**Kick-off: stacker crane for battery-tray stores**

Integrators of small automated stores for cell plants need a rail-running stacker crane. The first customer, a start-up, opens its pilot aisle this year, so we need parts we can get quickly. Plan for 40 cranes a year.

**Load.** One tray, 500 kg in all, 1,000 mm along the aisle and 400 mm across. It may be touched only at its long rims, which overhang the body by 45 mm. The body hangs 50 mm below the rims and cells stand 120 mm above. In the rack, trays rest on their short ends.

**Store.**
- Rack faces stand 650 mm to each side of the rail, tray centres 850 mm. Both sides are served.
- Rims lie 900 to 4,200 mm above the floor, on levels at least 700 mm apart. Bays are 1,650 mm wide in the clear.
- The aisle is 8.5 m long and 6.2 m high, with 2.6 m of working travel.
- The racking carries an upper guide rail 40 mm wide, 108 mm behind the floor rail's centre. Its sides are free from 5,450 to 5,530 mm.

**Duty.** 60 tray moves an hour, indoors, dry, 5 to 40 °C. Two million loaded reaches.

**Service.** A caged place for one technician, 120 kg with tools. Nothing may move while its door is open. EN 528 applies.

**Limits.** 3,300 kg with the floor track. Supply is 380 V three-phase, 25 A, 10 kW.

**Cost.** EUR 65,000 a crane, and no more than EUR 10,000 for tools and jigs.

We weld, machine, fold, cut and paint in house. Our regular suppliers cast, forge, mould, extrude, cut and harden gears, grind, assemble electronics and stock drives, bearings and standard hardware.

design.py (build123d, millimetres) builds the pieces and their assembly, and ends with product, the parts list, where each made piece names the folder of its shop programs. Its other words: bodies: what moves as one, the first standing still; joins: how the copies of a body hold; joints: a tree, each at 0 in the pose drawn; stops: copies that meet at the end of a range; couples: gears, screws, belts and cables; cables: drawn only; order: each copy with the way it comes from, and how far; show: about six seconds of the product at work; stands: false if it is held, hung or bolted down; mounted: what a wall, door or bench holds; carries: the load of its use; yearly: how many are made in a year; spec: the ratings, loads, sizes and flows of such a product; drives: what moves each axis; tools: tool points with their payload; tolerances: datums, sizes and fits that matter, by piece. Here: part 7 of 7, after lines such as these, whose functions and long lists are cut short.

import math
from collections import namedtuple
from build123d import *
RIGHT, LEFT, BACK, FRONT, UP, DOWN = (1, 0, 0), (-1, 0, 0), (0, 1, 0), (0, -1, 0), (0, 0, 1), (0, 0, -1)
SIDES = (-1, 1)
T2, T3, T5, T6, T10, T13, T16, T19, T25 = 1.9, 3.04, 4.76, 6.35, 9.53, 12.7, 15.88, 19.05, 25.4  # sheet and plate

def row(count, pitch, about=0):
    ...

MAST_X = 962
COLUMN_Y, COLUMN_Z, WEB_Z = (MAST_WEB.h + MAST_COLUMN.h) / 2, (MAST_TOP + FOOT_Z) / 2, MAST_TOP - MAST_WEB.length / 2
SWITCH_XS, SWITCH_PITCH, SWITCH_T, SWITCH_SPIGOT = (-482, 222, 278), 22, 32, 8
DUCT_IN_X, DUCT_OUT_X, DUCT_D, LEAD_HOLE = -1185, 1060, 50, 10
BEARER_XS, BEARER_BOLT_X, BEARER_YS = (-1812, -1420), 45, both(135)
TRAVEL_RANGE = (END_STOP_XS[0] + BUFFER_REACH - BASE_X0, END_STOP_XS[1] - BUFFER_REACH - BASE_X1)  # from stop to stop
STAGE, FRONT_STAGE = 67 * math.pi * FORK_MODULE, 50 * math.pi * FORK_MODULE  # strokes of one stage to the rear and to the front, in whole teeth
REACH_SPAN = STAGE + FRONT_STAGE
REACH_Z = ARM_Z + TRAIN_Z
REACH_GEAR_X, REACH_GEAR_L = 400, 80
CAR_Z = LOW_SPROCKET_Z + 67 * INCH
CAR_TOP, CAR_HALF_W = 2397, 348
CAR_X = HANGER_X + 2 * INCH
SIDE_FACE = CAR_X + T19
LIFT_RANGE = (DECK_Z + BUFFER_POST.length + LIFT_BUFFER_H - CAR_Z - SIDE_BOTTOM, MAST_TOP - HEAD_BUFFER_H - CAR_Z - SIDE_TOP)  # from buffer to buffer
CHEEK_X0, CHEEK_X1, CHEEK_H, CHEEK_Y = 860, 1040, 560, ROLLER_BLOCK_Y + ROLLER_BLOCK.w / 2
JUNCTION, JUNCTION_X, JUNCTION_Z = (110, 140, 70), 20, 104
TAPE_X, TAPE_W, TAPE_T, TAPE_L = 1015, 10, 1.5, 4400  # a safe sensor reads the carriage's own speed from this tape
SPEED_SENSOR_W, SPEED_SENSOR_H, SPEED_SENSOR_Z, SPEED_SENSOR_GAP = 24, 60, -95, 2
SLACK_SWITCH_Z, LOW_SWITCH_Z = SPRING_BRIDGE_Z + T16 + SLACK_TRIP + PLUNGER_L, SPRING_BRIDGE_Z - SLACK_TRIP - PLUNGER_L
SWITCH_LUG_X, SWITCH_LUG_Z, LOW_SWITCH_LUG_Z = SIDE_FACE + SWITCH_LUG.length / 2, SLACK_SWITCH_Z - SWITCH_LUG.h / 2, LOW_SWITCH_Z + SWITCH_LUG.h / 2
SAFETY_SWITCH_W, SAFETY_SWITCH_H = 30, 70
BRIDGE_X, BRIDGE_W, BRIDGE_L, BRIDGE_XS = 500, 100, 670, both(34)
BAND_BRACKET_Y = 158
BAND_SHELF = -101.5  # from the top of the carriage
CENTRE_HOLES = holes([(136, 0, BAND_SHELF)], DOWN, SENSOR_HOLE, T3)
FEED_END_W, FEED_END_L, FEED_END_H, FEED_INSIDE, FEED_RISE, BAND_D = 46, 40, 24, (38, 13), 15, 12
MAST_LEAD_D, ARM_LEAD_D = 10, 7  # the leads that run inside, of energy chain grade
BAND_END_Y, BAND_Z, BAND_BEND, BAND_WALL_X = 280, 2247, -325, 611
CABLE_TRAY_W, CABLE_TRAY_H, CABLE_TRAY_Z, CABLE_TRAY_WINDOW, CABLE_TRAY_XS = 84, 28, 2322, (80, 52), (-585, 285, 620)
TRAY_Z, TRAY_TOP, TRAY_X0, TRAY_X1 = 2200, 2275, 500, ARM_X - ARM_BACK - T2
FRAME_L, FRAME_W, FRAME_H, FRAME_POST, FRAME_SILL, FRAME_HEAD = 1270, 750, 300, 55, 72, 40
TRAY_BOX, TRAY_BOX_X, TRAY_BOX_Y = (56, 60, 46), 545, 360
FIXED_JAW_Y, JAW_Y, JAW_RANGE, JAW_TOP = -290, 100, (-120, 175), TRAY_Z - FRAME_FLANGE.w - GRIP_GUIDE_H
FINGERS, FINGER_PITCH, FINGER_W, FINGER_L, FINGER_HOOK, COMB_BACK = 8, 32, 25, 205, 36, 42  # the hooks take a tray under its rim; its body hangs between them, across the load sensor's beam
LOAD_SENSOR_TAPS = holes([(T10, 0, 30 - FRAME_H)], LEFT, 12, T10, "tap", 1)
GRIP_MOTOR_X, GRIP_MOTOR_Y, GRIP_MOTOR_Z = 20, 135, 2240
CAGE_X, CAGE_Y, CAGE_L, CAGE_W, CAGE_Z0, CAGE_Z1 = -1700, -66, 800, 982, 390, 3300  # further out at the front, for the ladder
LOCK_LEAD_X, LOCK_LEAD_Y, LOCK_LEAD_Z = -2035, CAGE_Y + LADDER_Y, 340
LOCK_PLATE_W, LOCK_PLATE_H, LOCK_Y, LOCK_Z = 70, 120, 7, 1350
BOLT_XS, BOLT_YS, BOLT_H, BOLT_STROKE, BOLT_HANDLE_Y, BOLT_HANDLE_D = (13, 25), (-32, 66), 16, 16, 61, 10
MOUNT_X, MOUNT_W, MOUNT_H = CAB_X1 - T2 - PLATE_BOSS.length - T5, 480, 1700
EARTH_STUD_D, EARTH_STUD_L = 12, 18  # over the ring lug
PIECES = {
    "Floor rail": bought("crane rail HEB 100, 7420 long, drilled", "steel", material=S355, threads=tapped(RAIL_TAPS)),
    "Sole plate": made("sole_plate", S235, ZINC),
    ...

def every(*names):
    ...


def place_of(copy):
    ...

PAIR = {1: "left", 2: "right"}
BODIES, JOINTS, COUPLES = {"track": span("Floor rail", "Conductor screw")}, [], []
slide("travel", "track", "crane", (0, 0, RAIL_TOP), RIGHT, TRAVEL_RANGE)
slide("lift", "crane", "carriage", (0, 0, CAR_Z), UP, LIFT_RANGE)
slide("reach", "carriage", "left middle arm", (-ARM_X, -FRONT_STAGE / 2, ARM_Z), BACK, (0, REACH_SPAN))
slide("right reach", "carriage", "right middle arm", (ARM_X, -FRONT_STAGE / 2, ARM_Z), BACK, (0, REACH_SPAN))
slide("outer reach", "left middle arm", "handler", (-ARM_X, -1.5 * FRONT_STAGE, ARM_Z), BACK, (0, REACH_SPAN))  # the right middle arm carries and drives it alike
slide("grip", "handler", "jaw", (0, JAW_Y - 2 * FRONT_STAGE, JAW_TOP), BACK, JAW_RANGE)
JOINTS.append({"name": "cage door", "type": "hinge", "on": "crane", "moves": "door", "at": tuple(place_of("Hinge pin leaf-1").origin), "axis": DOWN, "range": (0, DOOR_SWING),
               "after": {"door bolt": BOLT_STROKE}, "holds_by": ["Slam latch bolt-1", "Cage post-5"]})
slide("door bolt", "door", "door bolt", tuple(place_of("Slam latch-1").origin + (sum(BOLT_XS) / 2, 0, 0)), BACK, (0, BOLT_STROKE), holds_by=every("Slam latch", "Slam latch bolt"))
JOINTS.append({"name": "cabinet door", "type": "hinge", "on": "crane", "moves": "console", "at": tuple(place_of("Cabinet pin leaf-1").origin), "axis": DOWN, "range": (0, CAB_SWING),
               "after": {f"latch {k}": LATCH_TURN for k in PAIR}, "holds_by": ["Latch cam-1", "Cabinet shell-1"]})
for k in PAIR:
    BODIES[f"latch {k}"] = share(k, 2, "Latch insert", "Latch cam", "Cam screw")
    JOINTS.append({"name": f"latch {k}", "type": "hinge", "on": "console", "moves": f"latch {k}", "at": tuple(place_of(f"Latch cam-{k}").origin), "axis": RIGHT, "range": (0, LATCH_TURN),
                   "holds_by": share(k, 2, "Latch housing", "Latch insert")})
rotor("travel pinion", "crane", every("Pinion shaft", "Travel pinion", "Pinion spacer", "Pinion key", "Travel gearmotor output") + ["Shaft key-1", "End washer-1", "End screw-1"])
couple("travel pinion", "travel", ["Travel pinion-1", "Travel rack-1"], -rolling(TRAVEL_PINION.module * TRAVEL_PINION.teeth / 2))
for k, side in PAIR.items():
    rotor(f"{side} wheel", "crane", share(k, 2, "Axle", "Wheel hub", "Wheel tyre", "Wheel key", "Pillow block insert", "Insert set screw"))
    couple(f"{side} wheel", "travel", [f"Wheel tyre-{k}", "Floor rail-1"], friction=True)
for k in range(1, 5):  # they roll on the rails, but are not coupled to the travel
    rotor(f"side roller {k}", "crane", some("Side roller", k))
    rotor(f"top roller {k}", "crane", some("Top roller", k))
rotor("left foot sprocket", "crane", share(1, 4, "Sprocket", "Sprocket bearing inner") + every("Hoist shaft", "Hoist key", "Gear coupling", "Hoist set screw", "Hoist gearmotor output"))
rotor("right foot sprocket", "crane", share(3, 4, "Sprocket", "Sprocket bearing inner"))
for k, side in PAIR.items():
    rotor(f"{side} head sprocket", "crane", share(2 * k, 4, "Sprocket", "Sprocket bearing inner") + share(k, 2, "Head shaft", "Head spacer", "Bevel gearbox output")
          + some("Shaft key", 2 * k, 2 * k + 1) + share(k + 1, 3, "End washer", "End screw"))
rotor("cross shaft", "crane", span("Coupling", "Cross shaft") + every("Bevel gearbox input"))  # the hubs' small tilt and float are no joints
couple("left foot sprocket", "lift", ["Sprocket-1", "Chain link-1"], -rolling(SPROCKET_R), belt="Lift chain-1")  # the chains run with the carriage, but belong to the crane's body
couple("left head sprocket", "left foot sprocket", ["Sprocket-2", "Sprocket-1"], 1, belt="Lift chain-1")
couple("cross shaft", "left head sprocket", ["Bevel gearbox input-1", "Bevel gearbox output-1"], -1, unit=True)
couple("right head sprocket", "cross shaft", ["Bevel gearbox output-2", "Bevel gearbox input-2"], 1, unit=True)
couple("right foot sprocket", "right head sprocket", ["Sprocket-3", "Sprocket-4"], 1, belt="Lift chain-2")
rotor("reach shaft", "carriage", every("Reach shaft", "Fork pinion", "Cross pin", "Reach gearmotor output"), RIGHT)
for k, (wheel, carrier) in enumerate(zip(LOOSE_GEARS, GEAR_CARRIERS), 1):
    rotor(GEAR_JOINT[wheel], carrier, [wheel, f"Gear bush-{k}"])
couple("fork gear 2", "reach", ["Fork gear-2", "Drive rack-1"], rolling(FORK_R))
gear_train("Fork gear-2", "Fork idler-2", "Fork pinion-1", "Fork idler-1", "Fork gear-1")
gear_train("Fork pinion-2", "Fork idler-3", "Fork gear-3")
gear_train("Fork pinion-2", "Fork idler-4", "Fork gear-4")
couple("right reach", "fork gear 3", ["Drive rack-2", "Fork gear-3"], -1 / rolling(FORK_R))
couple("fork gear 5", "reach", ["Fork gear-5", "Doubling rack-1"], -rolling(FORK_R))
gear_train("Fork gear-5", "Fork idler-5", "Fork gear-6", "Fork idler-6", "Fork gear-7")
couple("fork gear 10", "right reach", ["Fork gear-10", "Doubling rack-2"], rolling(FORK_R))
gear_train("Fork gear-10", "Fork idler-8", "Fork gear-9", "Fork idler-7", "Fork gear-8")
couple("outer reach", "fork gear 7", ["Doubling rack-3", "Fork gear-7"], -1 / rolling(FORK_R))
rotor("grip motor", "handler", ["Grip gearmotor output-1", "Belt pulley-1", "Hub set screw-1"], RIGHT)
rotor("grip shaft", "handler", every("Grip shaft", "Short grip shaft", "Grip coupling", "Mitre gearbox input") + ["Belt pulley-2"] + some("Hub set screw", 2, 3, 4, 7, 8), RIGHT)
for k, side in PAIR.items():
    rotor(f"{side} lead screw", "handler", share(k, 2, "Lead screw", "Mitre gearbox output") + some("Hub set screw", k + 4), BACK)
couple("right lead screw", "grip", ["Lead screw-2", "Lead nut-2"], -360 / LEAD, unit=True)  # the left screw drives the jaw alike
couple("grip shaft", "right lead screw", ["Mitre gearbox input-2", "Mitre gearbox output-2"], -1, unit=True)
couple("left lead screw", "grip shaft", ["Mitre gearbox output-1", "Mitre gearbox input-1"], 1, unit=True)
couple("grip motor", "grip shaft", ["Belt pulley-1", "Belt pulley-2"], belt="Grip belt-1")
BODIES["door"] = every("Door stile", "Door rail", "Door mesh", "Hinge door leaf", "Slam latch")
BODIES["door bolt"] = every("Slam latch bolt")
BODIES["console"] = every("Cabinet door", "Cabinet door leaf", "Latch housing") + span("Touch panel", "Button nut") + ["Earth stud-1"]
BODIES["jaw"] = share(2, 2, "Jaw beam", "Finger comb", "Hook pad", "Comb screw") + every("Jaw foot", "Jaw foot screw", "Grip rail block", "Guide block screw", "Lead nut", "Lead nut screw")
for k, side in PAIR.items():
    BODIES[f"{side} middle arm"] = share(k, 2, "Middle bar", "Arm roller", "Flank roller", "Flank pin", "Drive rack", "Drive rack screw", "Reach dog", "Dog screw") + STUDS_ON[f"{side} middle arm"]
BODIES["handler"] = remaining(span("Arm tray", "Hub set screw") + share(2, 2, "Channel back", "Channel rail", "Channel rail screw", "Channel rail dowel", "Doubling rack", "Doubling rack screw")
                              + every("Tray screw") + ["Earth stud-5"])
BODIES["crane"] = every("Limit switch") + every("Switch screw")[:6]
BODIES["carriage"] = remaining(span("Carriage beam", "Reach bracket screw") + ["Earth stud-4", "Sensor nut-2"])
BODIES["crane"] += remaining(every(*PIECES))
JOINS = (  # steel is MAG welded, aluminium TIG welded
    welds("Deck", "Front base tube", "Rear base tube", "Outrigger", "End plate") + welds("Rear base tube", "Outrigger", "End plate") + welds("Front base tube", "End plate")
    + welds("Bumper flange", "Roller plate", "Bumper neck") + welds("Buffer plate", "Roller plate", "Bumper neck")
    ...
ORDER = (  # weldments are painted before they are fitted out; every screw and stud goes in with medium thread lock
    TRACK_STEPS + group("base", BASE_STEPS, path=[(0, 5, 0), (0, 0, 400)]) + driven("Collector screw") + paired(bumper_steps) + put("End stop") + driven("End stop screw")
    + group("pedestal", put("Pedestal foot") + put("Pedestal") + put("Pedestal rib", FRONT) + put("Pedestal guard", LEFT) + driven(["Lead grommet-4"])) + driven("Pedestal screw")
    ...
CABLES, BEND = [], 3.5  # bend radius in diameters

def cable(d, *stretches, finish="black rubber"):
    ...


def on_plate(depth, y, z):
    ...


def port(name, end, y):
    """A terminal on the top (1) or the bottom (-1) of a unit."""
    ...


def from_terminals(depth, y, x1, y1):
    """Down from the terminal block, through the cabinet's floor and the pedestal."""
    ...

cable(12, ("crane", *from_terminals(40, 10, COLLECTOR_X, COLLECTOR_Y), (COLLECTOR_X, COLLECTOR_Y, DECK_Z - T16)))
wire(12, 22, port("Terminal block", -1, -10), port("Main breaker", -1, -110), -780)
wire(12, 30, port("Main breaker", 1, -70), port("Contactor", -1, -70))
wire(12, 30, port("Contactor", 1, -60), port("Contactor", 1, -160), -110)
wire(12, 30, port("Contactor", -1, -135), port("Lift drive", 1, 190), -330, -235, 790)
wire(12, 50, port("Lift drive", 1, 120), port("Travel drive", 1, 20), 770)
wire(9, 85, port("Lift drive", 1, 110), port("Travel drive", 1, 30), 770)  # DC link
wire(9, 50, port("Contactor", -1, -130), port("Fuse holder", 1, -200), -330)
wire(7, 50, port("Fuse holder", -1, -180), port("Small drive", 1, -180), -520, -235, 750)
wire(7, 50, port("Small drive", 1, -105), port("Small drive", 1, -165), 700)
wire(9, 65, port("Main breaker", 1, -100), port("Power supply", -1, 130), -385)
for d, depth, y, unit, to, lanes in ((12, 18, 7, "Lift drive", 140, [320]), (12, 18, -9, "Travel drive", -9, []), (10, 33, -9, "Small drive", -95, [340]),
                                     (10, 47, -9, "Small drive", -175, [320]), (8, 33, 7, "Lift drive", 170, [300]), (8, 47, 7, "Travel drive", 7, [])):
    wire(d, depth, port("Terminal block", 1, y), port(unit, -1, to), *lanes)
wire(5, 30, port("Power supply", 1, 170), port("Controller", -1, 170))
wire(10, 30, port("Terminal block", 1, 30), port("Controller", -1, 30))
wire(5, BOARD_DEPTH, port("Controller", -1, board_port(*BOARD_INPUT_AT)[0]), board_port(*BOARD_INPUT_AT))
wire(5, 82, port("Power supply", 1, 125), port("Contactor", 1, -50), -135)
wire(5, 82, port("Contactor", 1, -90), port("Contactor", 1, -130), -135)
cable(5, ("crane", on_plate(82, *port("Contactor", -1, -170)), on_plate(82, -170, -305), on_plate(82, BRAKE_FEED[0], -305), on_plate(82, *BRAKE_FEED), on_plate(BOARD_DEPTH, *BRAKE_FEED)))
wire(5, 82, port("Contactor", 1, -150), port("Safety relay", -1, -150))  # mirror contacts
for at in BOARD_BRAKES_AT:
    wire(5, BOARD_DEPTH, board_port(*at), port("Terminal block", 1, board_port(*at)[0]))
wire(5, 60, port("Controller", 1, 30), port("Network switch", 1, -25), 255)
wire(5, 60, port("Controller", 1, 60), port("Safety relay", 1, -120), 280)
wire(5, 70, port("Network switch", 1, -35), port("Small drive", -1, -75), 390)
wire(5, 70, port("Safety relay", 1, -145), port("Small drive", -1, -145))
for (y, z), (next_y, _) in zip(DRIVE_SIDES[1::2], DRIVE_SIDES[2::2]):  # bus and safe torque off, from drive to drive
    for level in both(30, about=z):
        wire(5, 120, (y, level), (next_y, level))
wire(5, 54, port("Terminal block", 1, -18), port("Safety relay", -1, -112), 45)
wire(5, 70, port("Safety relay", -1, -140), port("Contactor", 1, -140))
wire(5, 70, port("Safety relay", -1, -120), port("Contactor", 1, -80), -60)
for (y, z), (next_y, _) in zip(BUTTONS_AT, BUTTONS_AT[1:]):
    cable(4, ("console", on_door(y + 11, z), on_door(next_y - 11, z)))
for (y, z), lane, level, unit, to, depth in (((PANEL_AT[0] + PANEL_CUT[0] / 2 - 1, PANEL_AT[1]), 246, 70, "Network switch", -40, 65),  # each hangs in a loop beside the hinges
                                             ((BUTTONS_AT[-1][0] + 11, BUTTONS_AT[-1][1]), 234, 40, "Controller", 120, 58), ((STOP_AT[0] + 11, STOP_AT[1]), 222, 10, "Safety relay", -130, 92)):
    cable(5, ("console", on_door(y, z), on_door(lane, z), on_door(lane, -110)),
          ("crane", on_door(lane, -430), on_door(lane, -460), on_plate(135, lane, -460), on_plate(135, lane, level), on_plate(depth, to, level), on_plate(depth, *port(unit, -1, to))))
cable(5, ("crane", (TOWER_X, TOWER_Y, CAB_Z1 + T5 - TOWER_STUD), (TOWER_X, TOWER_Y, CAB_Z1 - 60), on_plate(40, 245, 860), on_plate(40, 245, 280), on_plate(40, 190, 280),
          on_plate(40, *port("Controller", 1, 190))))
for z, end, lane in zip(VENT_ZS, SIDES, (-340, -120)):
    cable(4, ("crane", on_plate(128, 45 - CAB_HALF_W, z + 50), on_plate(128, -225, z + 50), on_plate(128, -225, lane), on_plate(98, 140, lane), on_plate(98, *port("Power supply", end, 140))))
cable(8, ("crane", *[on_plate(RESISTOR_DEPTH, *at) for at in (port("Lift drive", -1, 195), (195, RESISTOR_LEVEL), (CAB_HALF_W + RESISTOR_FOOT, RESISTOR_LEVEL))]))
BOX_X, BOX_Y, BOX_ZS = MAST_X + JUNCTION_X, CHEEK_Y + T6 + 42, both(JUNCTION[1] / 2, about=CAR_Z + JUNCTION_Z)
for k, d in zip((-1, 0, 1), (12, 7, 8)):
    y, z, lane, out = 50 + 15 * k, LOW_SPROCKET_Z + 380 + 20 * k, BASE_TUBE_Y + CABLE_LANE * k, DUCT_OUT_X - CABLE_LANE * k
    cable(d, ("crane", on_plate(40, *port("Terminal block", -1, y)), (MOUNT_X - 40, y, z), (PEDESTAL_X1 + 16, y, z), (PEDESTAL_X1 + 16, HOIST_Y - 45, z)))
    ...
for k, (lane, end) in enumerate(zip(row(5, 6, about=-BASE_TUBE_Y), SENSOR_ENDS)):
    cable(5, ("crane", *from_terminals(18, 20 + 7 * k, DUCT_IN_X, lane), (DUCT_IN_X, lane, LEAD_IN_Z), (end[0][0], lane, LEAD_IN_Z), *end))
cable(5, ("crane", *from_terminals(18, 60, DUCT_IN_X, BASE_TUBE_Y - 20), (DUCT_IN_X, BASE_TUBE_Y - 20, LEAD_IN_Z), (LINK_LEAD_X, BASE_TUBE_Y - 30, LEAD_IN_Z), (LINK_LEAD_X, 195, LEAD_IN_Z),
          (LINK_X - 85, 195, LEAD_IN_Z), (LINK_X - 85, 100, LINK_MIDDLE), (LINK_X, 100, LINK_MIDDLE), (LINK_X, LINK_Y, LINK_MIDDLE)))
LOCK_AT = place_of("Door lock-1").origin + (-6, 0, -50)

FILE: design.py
cable(5, ("crane", *from_terminals(18, 10, DUCT_IN_X - 25, LOCK_LEAD_Y), (DUCT_IN_X - 25, LOCK_LEAD_Y, LOCK_LEAD_Z), (BEARER_XS[1] + 35, LOCK_LEAD_Y, LOCK_LEAD_Z),
          (BEARER_XS[1] + 35, LOCK_LEAD_Y, CAGE_Z0 + 30), (LOCK_LEAD_X, LOCK_LEAD_Y, CAGE_Z0 + 30), (LOCK_LEAD_X, LOCK_LEAD_Y, LOCK_Z - 220), (LOCK_LEAD_X, LOCK_AT.Y, LOCK_Z - 150),
          LOCK_AT + (0, 0, -40), LOCK_AT))

# Carriage: the bend of each energy chain runs with a middle arm, so that its length stays the same
HAND_Y, BAND_XS, BAND_ZS = -2 * FRONT_STAGE, (BAND_WALL_X - FEED_RISE, TRAY_X0 + T6 + FEED_RISE), row(3, BAND_D, about=BAND_Z)
BAND_R, TRAY_LEVEL, UNDER_BEAM = (BAND_XS[0] - BAND_XS[1]) / 2, CABLE_TRAY_Z + T2 + 6, 2305


def from_box(k, x):
    """Up from the junction box and along the cable tray, in lane k."""
    start, y = BOX_X - 42 + 10.2 * k, CAR_HALF_W + 15 + 10.2 * k
    return [(start, BOX_Y, BOX_ZS[1]), (start, BOX_Y, TRAY_LEVEL), (start, y, TRAY_LEVEL), (x, y, TRAY_LEVEL)]


def onward(corners, *moves):
    """More corners, each given by what changes."""
    for move in moves:
        corners = [*corners, tuple(move.get(axis, v) for axis, v in zip("xyz", corners[-1]))]
    return corners


def beside_box(z):
    return [(BOX_X - JUNCTION[0] / 2, BOX_Y, CAR_Z + z)]


for s in SIDES:
    (fixed, moving), y = (s * x for x in BAND_XS), BAND_BEND - FRONT_STAGE + BAND_R
    for z in BAND_ZS:
        bend = [[f"{PAIR[1 + (s > 0)]} middle arm", at, way] for at, way in (((fixed, y, z), FRONT), (((fixed + moving) / 2, y - BAND_R, z), (-s, 0, 0)), ((moving, y, z), BACK))]
        CABLES.append({"d": BAND_D, "finish": "#3c3d40 plastic", "through": [["carriage", (fixed, BAND_END_Y, z), FRONT], *bend, ["handler", (moving, HAND_Y + BAND_END_Y, z), BACK]]})
for k, s, z in ((1.7, 1, BAND_ZS[1]), (2.7, 1, BAND_ZS[0]), (3.7, -1, BAND_ZS[0])):  # to and from the chains: grip motor, its signals, left load sensor
    cable(ARM_LEAD_D, ("carriage", *onward(from_box(k, s * BAND_XS[0]), {"z": z}, {"y": BAND_END_Y})))
    cable(ARM_LEAD_D, ("handler", *[(s * BAND_XS[1], HAND_Y + y, z) for y in (BAND_END_Y, TRAY_BOX_Y - TRAY_BOX[1] / 2)]))
REACH_PLUG_X, CENTRE_X, GEAR_X = REACH_GEAR_X - 225, BRIDGE_X + CENTRE_HOLES[0].at[0], MAST_X + 13
LIFT_SWITCH_AT = place_of("Lift switch-1").origin + (18, -20, SWITCH_T / 2)
FRAME_LANE, SLACK_LEAD_Z = SIDE_FACE + 4, SLACK_SWITCH_Z + SAFETY_SWITCH_H - 10
for d, corners in (
    (10, onward(from_box(0.7, CABLE_TRAY_XS[1] + 18), {"x": CABLE_TRAY_XS[1] - 30, "z": UNDER_BEAM}, {"x": REACH_PLUG_X}, {"y": 230}, {"z": REACH_Z + 66}, {"y": 104})),  # reach motor
    (4, onward(from_box(4.45, CENTRE_X), {"z": UNDER_BEAM - 4}, {"y": 250}, {"z": UNDER_BEAM + 42}, {"y": BAND_BRACKET_Y}, {"z": CAR_TOP + BAND_SHELF + 30})),  # centre sensor
    (5, onward(from_box(5, -SIDE_FACE - 32), {"y": BOX_Y}, {"z": CAR_Z + 100}, {"x": -SIDE_FACE - 15, "z": CAR_Z + 40}, {"z": CAR_Z}, {"y": CHEEK_Y - 3})),  # safety gears
    (5, [(GEAR_X, CHEEK_Y + T6, CAR_Z + 80), (GEAR_X, 180, CAR_Z + 80), (GEAR_X, 180, CAR_Z + 35)]),
    (5, onward(from_box(5.6, -SIDE_FACE - 40), {"y": BOX_Y + 20}, {"z": CAR_Z + 220}, {"x": -SIDE_FACE - 15, "z": CAR_Z + 160}, {"z": CAR_Z + SLACK_LEAD_Z}, {"y": SAFETY_SWITCH_W / 2})),  # slack chain switches
    (5, onward(beside_box(SLACK_LEAD_Z), {"x": FRAME_LANE}, {"y": 70}, {"x": SWITCH_LUG_X, "y": 35}, {"y": SAFETY_SWITCH_W / 2})),
    (5, onward([(-SWITCH_LUG_X, SAFETY_SWITCH_W / 2, CAR_Z + SLACK_LEAD_Z - 15)], {"y": 55}, {"z": CAR_Z - 165}, {"y": 0}, {"z": CAR_Z + LOW_SWITCH_Z - SAFETY_SWITCH_H})),
    (5, onward(beside_box(60), {"x": CAR_X - 50}, {"z": CAR_Z}, {"y": SAFETY_SWITCH_W / 2 - COLUMN_Y})),  # final limit switch
    (5, onward([(MAST_X, BOX_Y, BOX_ZS[0])], {"z": CAR_Z + SPEED_SENSOR_Z}, {"y": 180}, {"x": TAPE_X - SPEED_SENSOR_W / 2})),  # speed sensor
    (5, onward(beside_box(145), {"x": FRAME_LANE}, {"y": -180}, {"x": LIFT_SWITCH_AT.X + 20}, {"y": LIFT_SWITCH_AT.Y, "z": LIFT_SWITCH_AT.Z}, {"x": LIFT_SWITCH_AT.X})),  # lift switch
):
    cable(d, ("carriage", *corners))

# Gripper
BOX_TOP, SENSOR_Z = (TRAY_BOX_X + 10, TRAY_BOX_Y - 10), TRAY_Z + LOAD_SENSOR_TAPS[0].at[2]
GRIP_LEAD = [(*BOX_TOP, TRAY_Z + T6 + TRAY_BOX[2]), (*BOX_TOP, TRAY_TOP + 6), (440, BOX_TOP[1], TRAY_TOP + 6), (440, GRIP_MOTOR_Y, GRIP_MOTOR_Z), (GRIP_MOTOR_X + 285, GRIP_MOTOR_Y, GRIP_MOTOR_Z)]
SENSOR_LEAD = [(560, TRAY_BOX_Y + TRAY_BOX[1] / 2, TRAY_Z + 25), (560, 430, TRAY_Z + 25), (560, 430, TRAY_Z - 20), (600, 381, TRAY_Z - 30), (600, 381, SENSOR_Z + 30),
               (FRAME_L / 2 + 6, 381, SENSOR_Z + 30), (FRAME_L / 2 + 3, 70, SENSOR_Z + 30), (FRAME_L / 2 + 47, 40, SENSOR_Z + 30), (FRAME_L / 2 + 47, 0, SENSOR_Z), (FRAME_L / 2 + 30, 0, SENSOR_Z)]
for d, side, corners in ((8, 1, GRIP_LEAD), (4, 1, SENSOR_LEAD), (4, -1, SENSOR_LEAD)):
    cable(d, ("handler", *[(side * x, HAND_Y + y, z) for x, y, z in corners]))

# Earth: door to cabinet; cabinet, mounting plate and base to the terminal block; carriage and gripper to their boxes
DOOR_LUG, CABINET_LUG, DECK_LUG, CAR_LUG, TRAY_LUG, PLATE_LUG = (place_of(copy).from_local_coords((0, 0, 6)) for copy in every("Earth stud"))
LUG_R = EARTH_STUD_D / 2
for d, *stretches in (
    (5, ("console", DOOR_LUG + (0, 0, -LUG_R), DOOR_LUG + (0, 0, -30)), ("crane", CABINET_LUG + (-40, 0, 40), CABINET_LUG + (-40, 0, 0), CABINET_LUG + (-LUG_R, 0, 0))),
    (5, ("crane", CABINET_LUG + (LUG_R, 0, 0), CABINET_LUG + (30, 0, 0), (MOUNT_X - 45, 190, CABINET_LUG.Z), on_plate(45, *port("Terminal block", -1, 190)))),
    (5, ("crane", *from_terminals(40, 80, DECK_LUG.X, 50), (DECK_LUG.X, 50, DECK_LUG.Z), DECK_LUG + (0, LUG_R, 0))),
    (4, ("carriage", (BOX_X - JUNCTION[0] / 2, BOX_Y, CAR_LUG.Z), (CAR_LUG.X + 40, BOX_Y, CAR_LUG.Z), CAR_LUG + (40, 0, 0), CAR_LUG + (LUG_R, 0, 0))),
    (4, ("handler", (TRAY_LUG.X + 6, HAND_Y + TRAY_BOX_Y - TRAY_BOX[1] / 2, TRAY_LUG.Z + 3), TRAY_LUG + (0, LUG_R, 0))),
    (5, ("crane", PLATE_LUG + (0, 0, LUG_R), on_plate(6, *port("Terminal block", -1, PLATE_LUG.Y)))),
):
    cable(d, *stretches, finish="#8fbf26 plastic")

product = {
    "name": "Warehouse stacker crane",
    "yearly": 40,
    "pieces": PIECES,
    "bodies": BODIES,
    "joins": JOINS,
    "joints": JOINTS,
    "stops": [{"joint": "travel", "at": at, "between": [f"End buffer-{k}", f"End stop-{k}"]} for k, at in zip(PAIR, TRAVEL_RANGE)]
    + [{"joint": "lift", "at": at, "between": ["Side frame-1", buffer]} for buffer, at in zip(("Lift buffer-1", "Head buffer-1"), LIFT_RANGE)]
    + [{"joint": "right reach", "at": 0, "between": ["Reach dog-2", "Reach stop-2"]}, {"joint": "reach", "at": REACH_SPAN, "between": ["Reach dog-1", "Reach stop-1"]}]
    + [{"joint": "grip", "at": at, "between": ["Lead nut-2", "Lead screw-2"]} for at in JAW_RANGE]
    + [{"joint": "door bolt", "at": at, "between": every("Slam latch bolt", "Slam latch")} for at in (0, BOLT_STROKE)],
    "couples": COUPLES,
    # Travel: 14.3 N m at the motor, 170 N m behind 12.5:1, on a pinion of 80 pitch radius. Lift: 35 N m at the motor, 1160 N m behind 35:1, on sprockets of 76.
    # Reach: 4.9 N m at the motor, 112 N m behind 24:1, where the clutch slips, on pinions of 40
    "drives": [
        {"joint": "travel", "by": ["Travel gearmotor-1", "Travel gearmotor output-1"], "rated": 2100, "peak": 5300, "speed": 1333, "brake": True},
        {"joint": "lift", "by": ["Hoist gearmotor-1", "Hoist gearmotor output-1"], "rated": 14500, "peak": 22000, "speed": 333, "brake": True},
        {"joint": "reach", "by": ["Reach gearmotor-1", "Reach gearmotor output-1"], "rated": 1750, "peak": 2800, "speed": 250, "brake": True},  # at the middle stage; the gripper runs twice as fast
        {"joint": "grip", "by": ["Grip gearmotor-1", "Grip gearmotor output-1"], "rated": 1200, "peak": 3000, "speed": 40, "brake": True},
    ],
    "carries": [{"on": every("Finger comb"), "newtons": 4900}, {"on": ["Cage floor-1"], "newtons": 1200}],
    "tools": [{"on": "Jaw beam-1", "at": (0, (FIXED_JAW_Y + JAW_Y) / 2 - 2 * FRONT_STAGE, JAW_TOP - FINGER_L), "payload_kg": 500}],
    # 380 V, three phases and earth, from the aisle's isolator and its 25 A fuses to the end feed of the conductor rail: collector, terminal block, main breaker (25 A),
    # two contactors in series, lift and travel drives, all in 4 x 4 mm2; the small drives behind 6 A fuses.
    # Door, cabinet, mounting plate, base, carriage and gripper have an earth stud each, and every motor an earth core.
    # 24 V, 20 A: power supply behind the main breaker; controller, network switch, safety relay, touch panel, fans, tower, sensors and magnets.
    # Hoist motor (11 A, 18 A peak) and encoder: lift drive, which limits their current; cables of 12 (4 x 2.5 mm2) and 8 mm out of the pedestal.
    # Travel motor (6.5 A, 17 A peak) and encoder: travel drive; the same cables through the rear base tube.
    # These two drives share their DC link and the braking resistor: lowering 500 kg gives 3.2 kW for 13 s in a cycle of 45 s, a stop from full speed 2.7 kJ.
    # Reach motor (2 A, 3.5 A peak), grip motor (0.8 A, 2.4 A peak) and their encoders: the small drives; two of the 10 mm cables in the mast's energy chain to the junction box.
    # From there one cable goes to the reach motor, and two of 7 mm through the right arm's energy chain to the tray box and the grip motor.
    # Brakes (24 V; 2, 1.2, 0.8 and 0.3 A): four outputs of the brake board, by the 7 mm cables and the third cable to the carriage. They close without current.
    # The board is fed through both contactors, so that every brake closes when one of them drops, whatever the controller and the board's transistors do.
    # Datum sensor, range finder and data link: controller, by 5 mm cables and the terminal block. Base switches: safety relay, likewise.
    # Lift switch, centre sensor, load sensors (by the arms' energy chains), slack chain switches, final limit switch, speed sensor and safety gear magnets:
    # safe module in the junction box, with 24 V and the safety relay's bus on the third cable to the carriage. The left chain's two switches lie in series.
    # The safety relay watches the contactors' mirror contacts. It drops both contactors and the drives' torque on the stop button, the door lock and a final limit.
    # It also cuts the safety gears' magnets when a slack chain switch opens, when the speed sensor reads over 0.45 m/s, and when the bus or the 24 V fails.
    # Travel: the pair of base switches marks a slow zone from 860 mm before each buffer. There the relay trips unless the encoder shows braking to 0.3 m/s;
    # the brake alone stops the crane from full speed in 690 mm. In a slow zone the single switch is the final limit, 170 mm or more before the buffer.
    "cables": CABLES,
    "order": ORDER,
    "show": [
        {"move": {"grip": -80}, "seconds": 0.7},
        {"move": {"lift": 60}, "seconds": 0.4},
        {"move": {"reach": FRONT_STAGE}, "seconds": 1.2},
        {"move": {"travel": 1800, "lift": 2300}, "seconds": 2.2},
        {"move": {"reach": REACH_SPAN}, "seconds": 1.2},
        {"move": {"lift": 2240}, "seconds": 0.4},
        {"move": {"grip": 100}, "seconds": 0.7},
        {"move": {"reach": FRONT_STAGE}, "seconds": 1},
    ],
    # Dowel holes are reamed through both pieces once these are lined up and screwed down
    "tolerances": {"together": [["Channel back", "Channel rail"], ["Guide rail", "Mast column"], ["Guide rail", "Drive column"]]},
    "stands": False,
    "mounted": every("Sole plate", "Floor anchor"),
    "spec": {"grams": 2810000, "volts": 380, "watts": 10000},  # mass estimated: 2,490 kg of crane and 320 kg of track
}
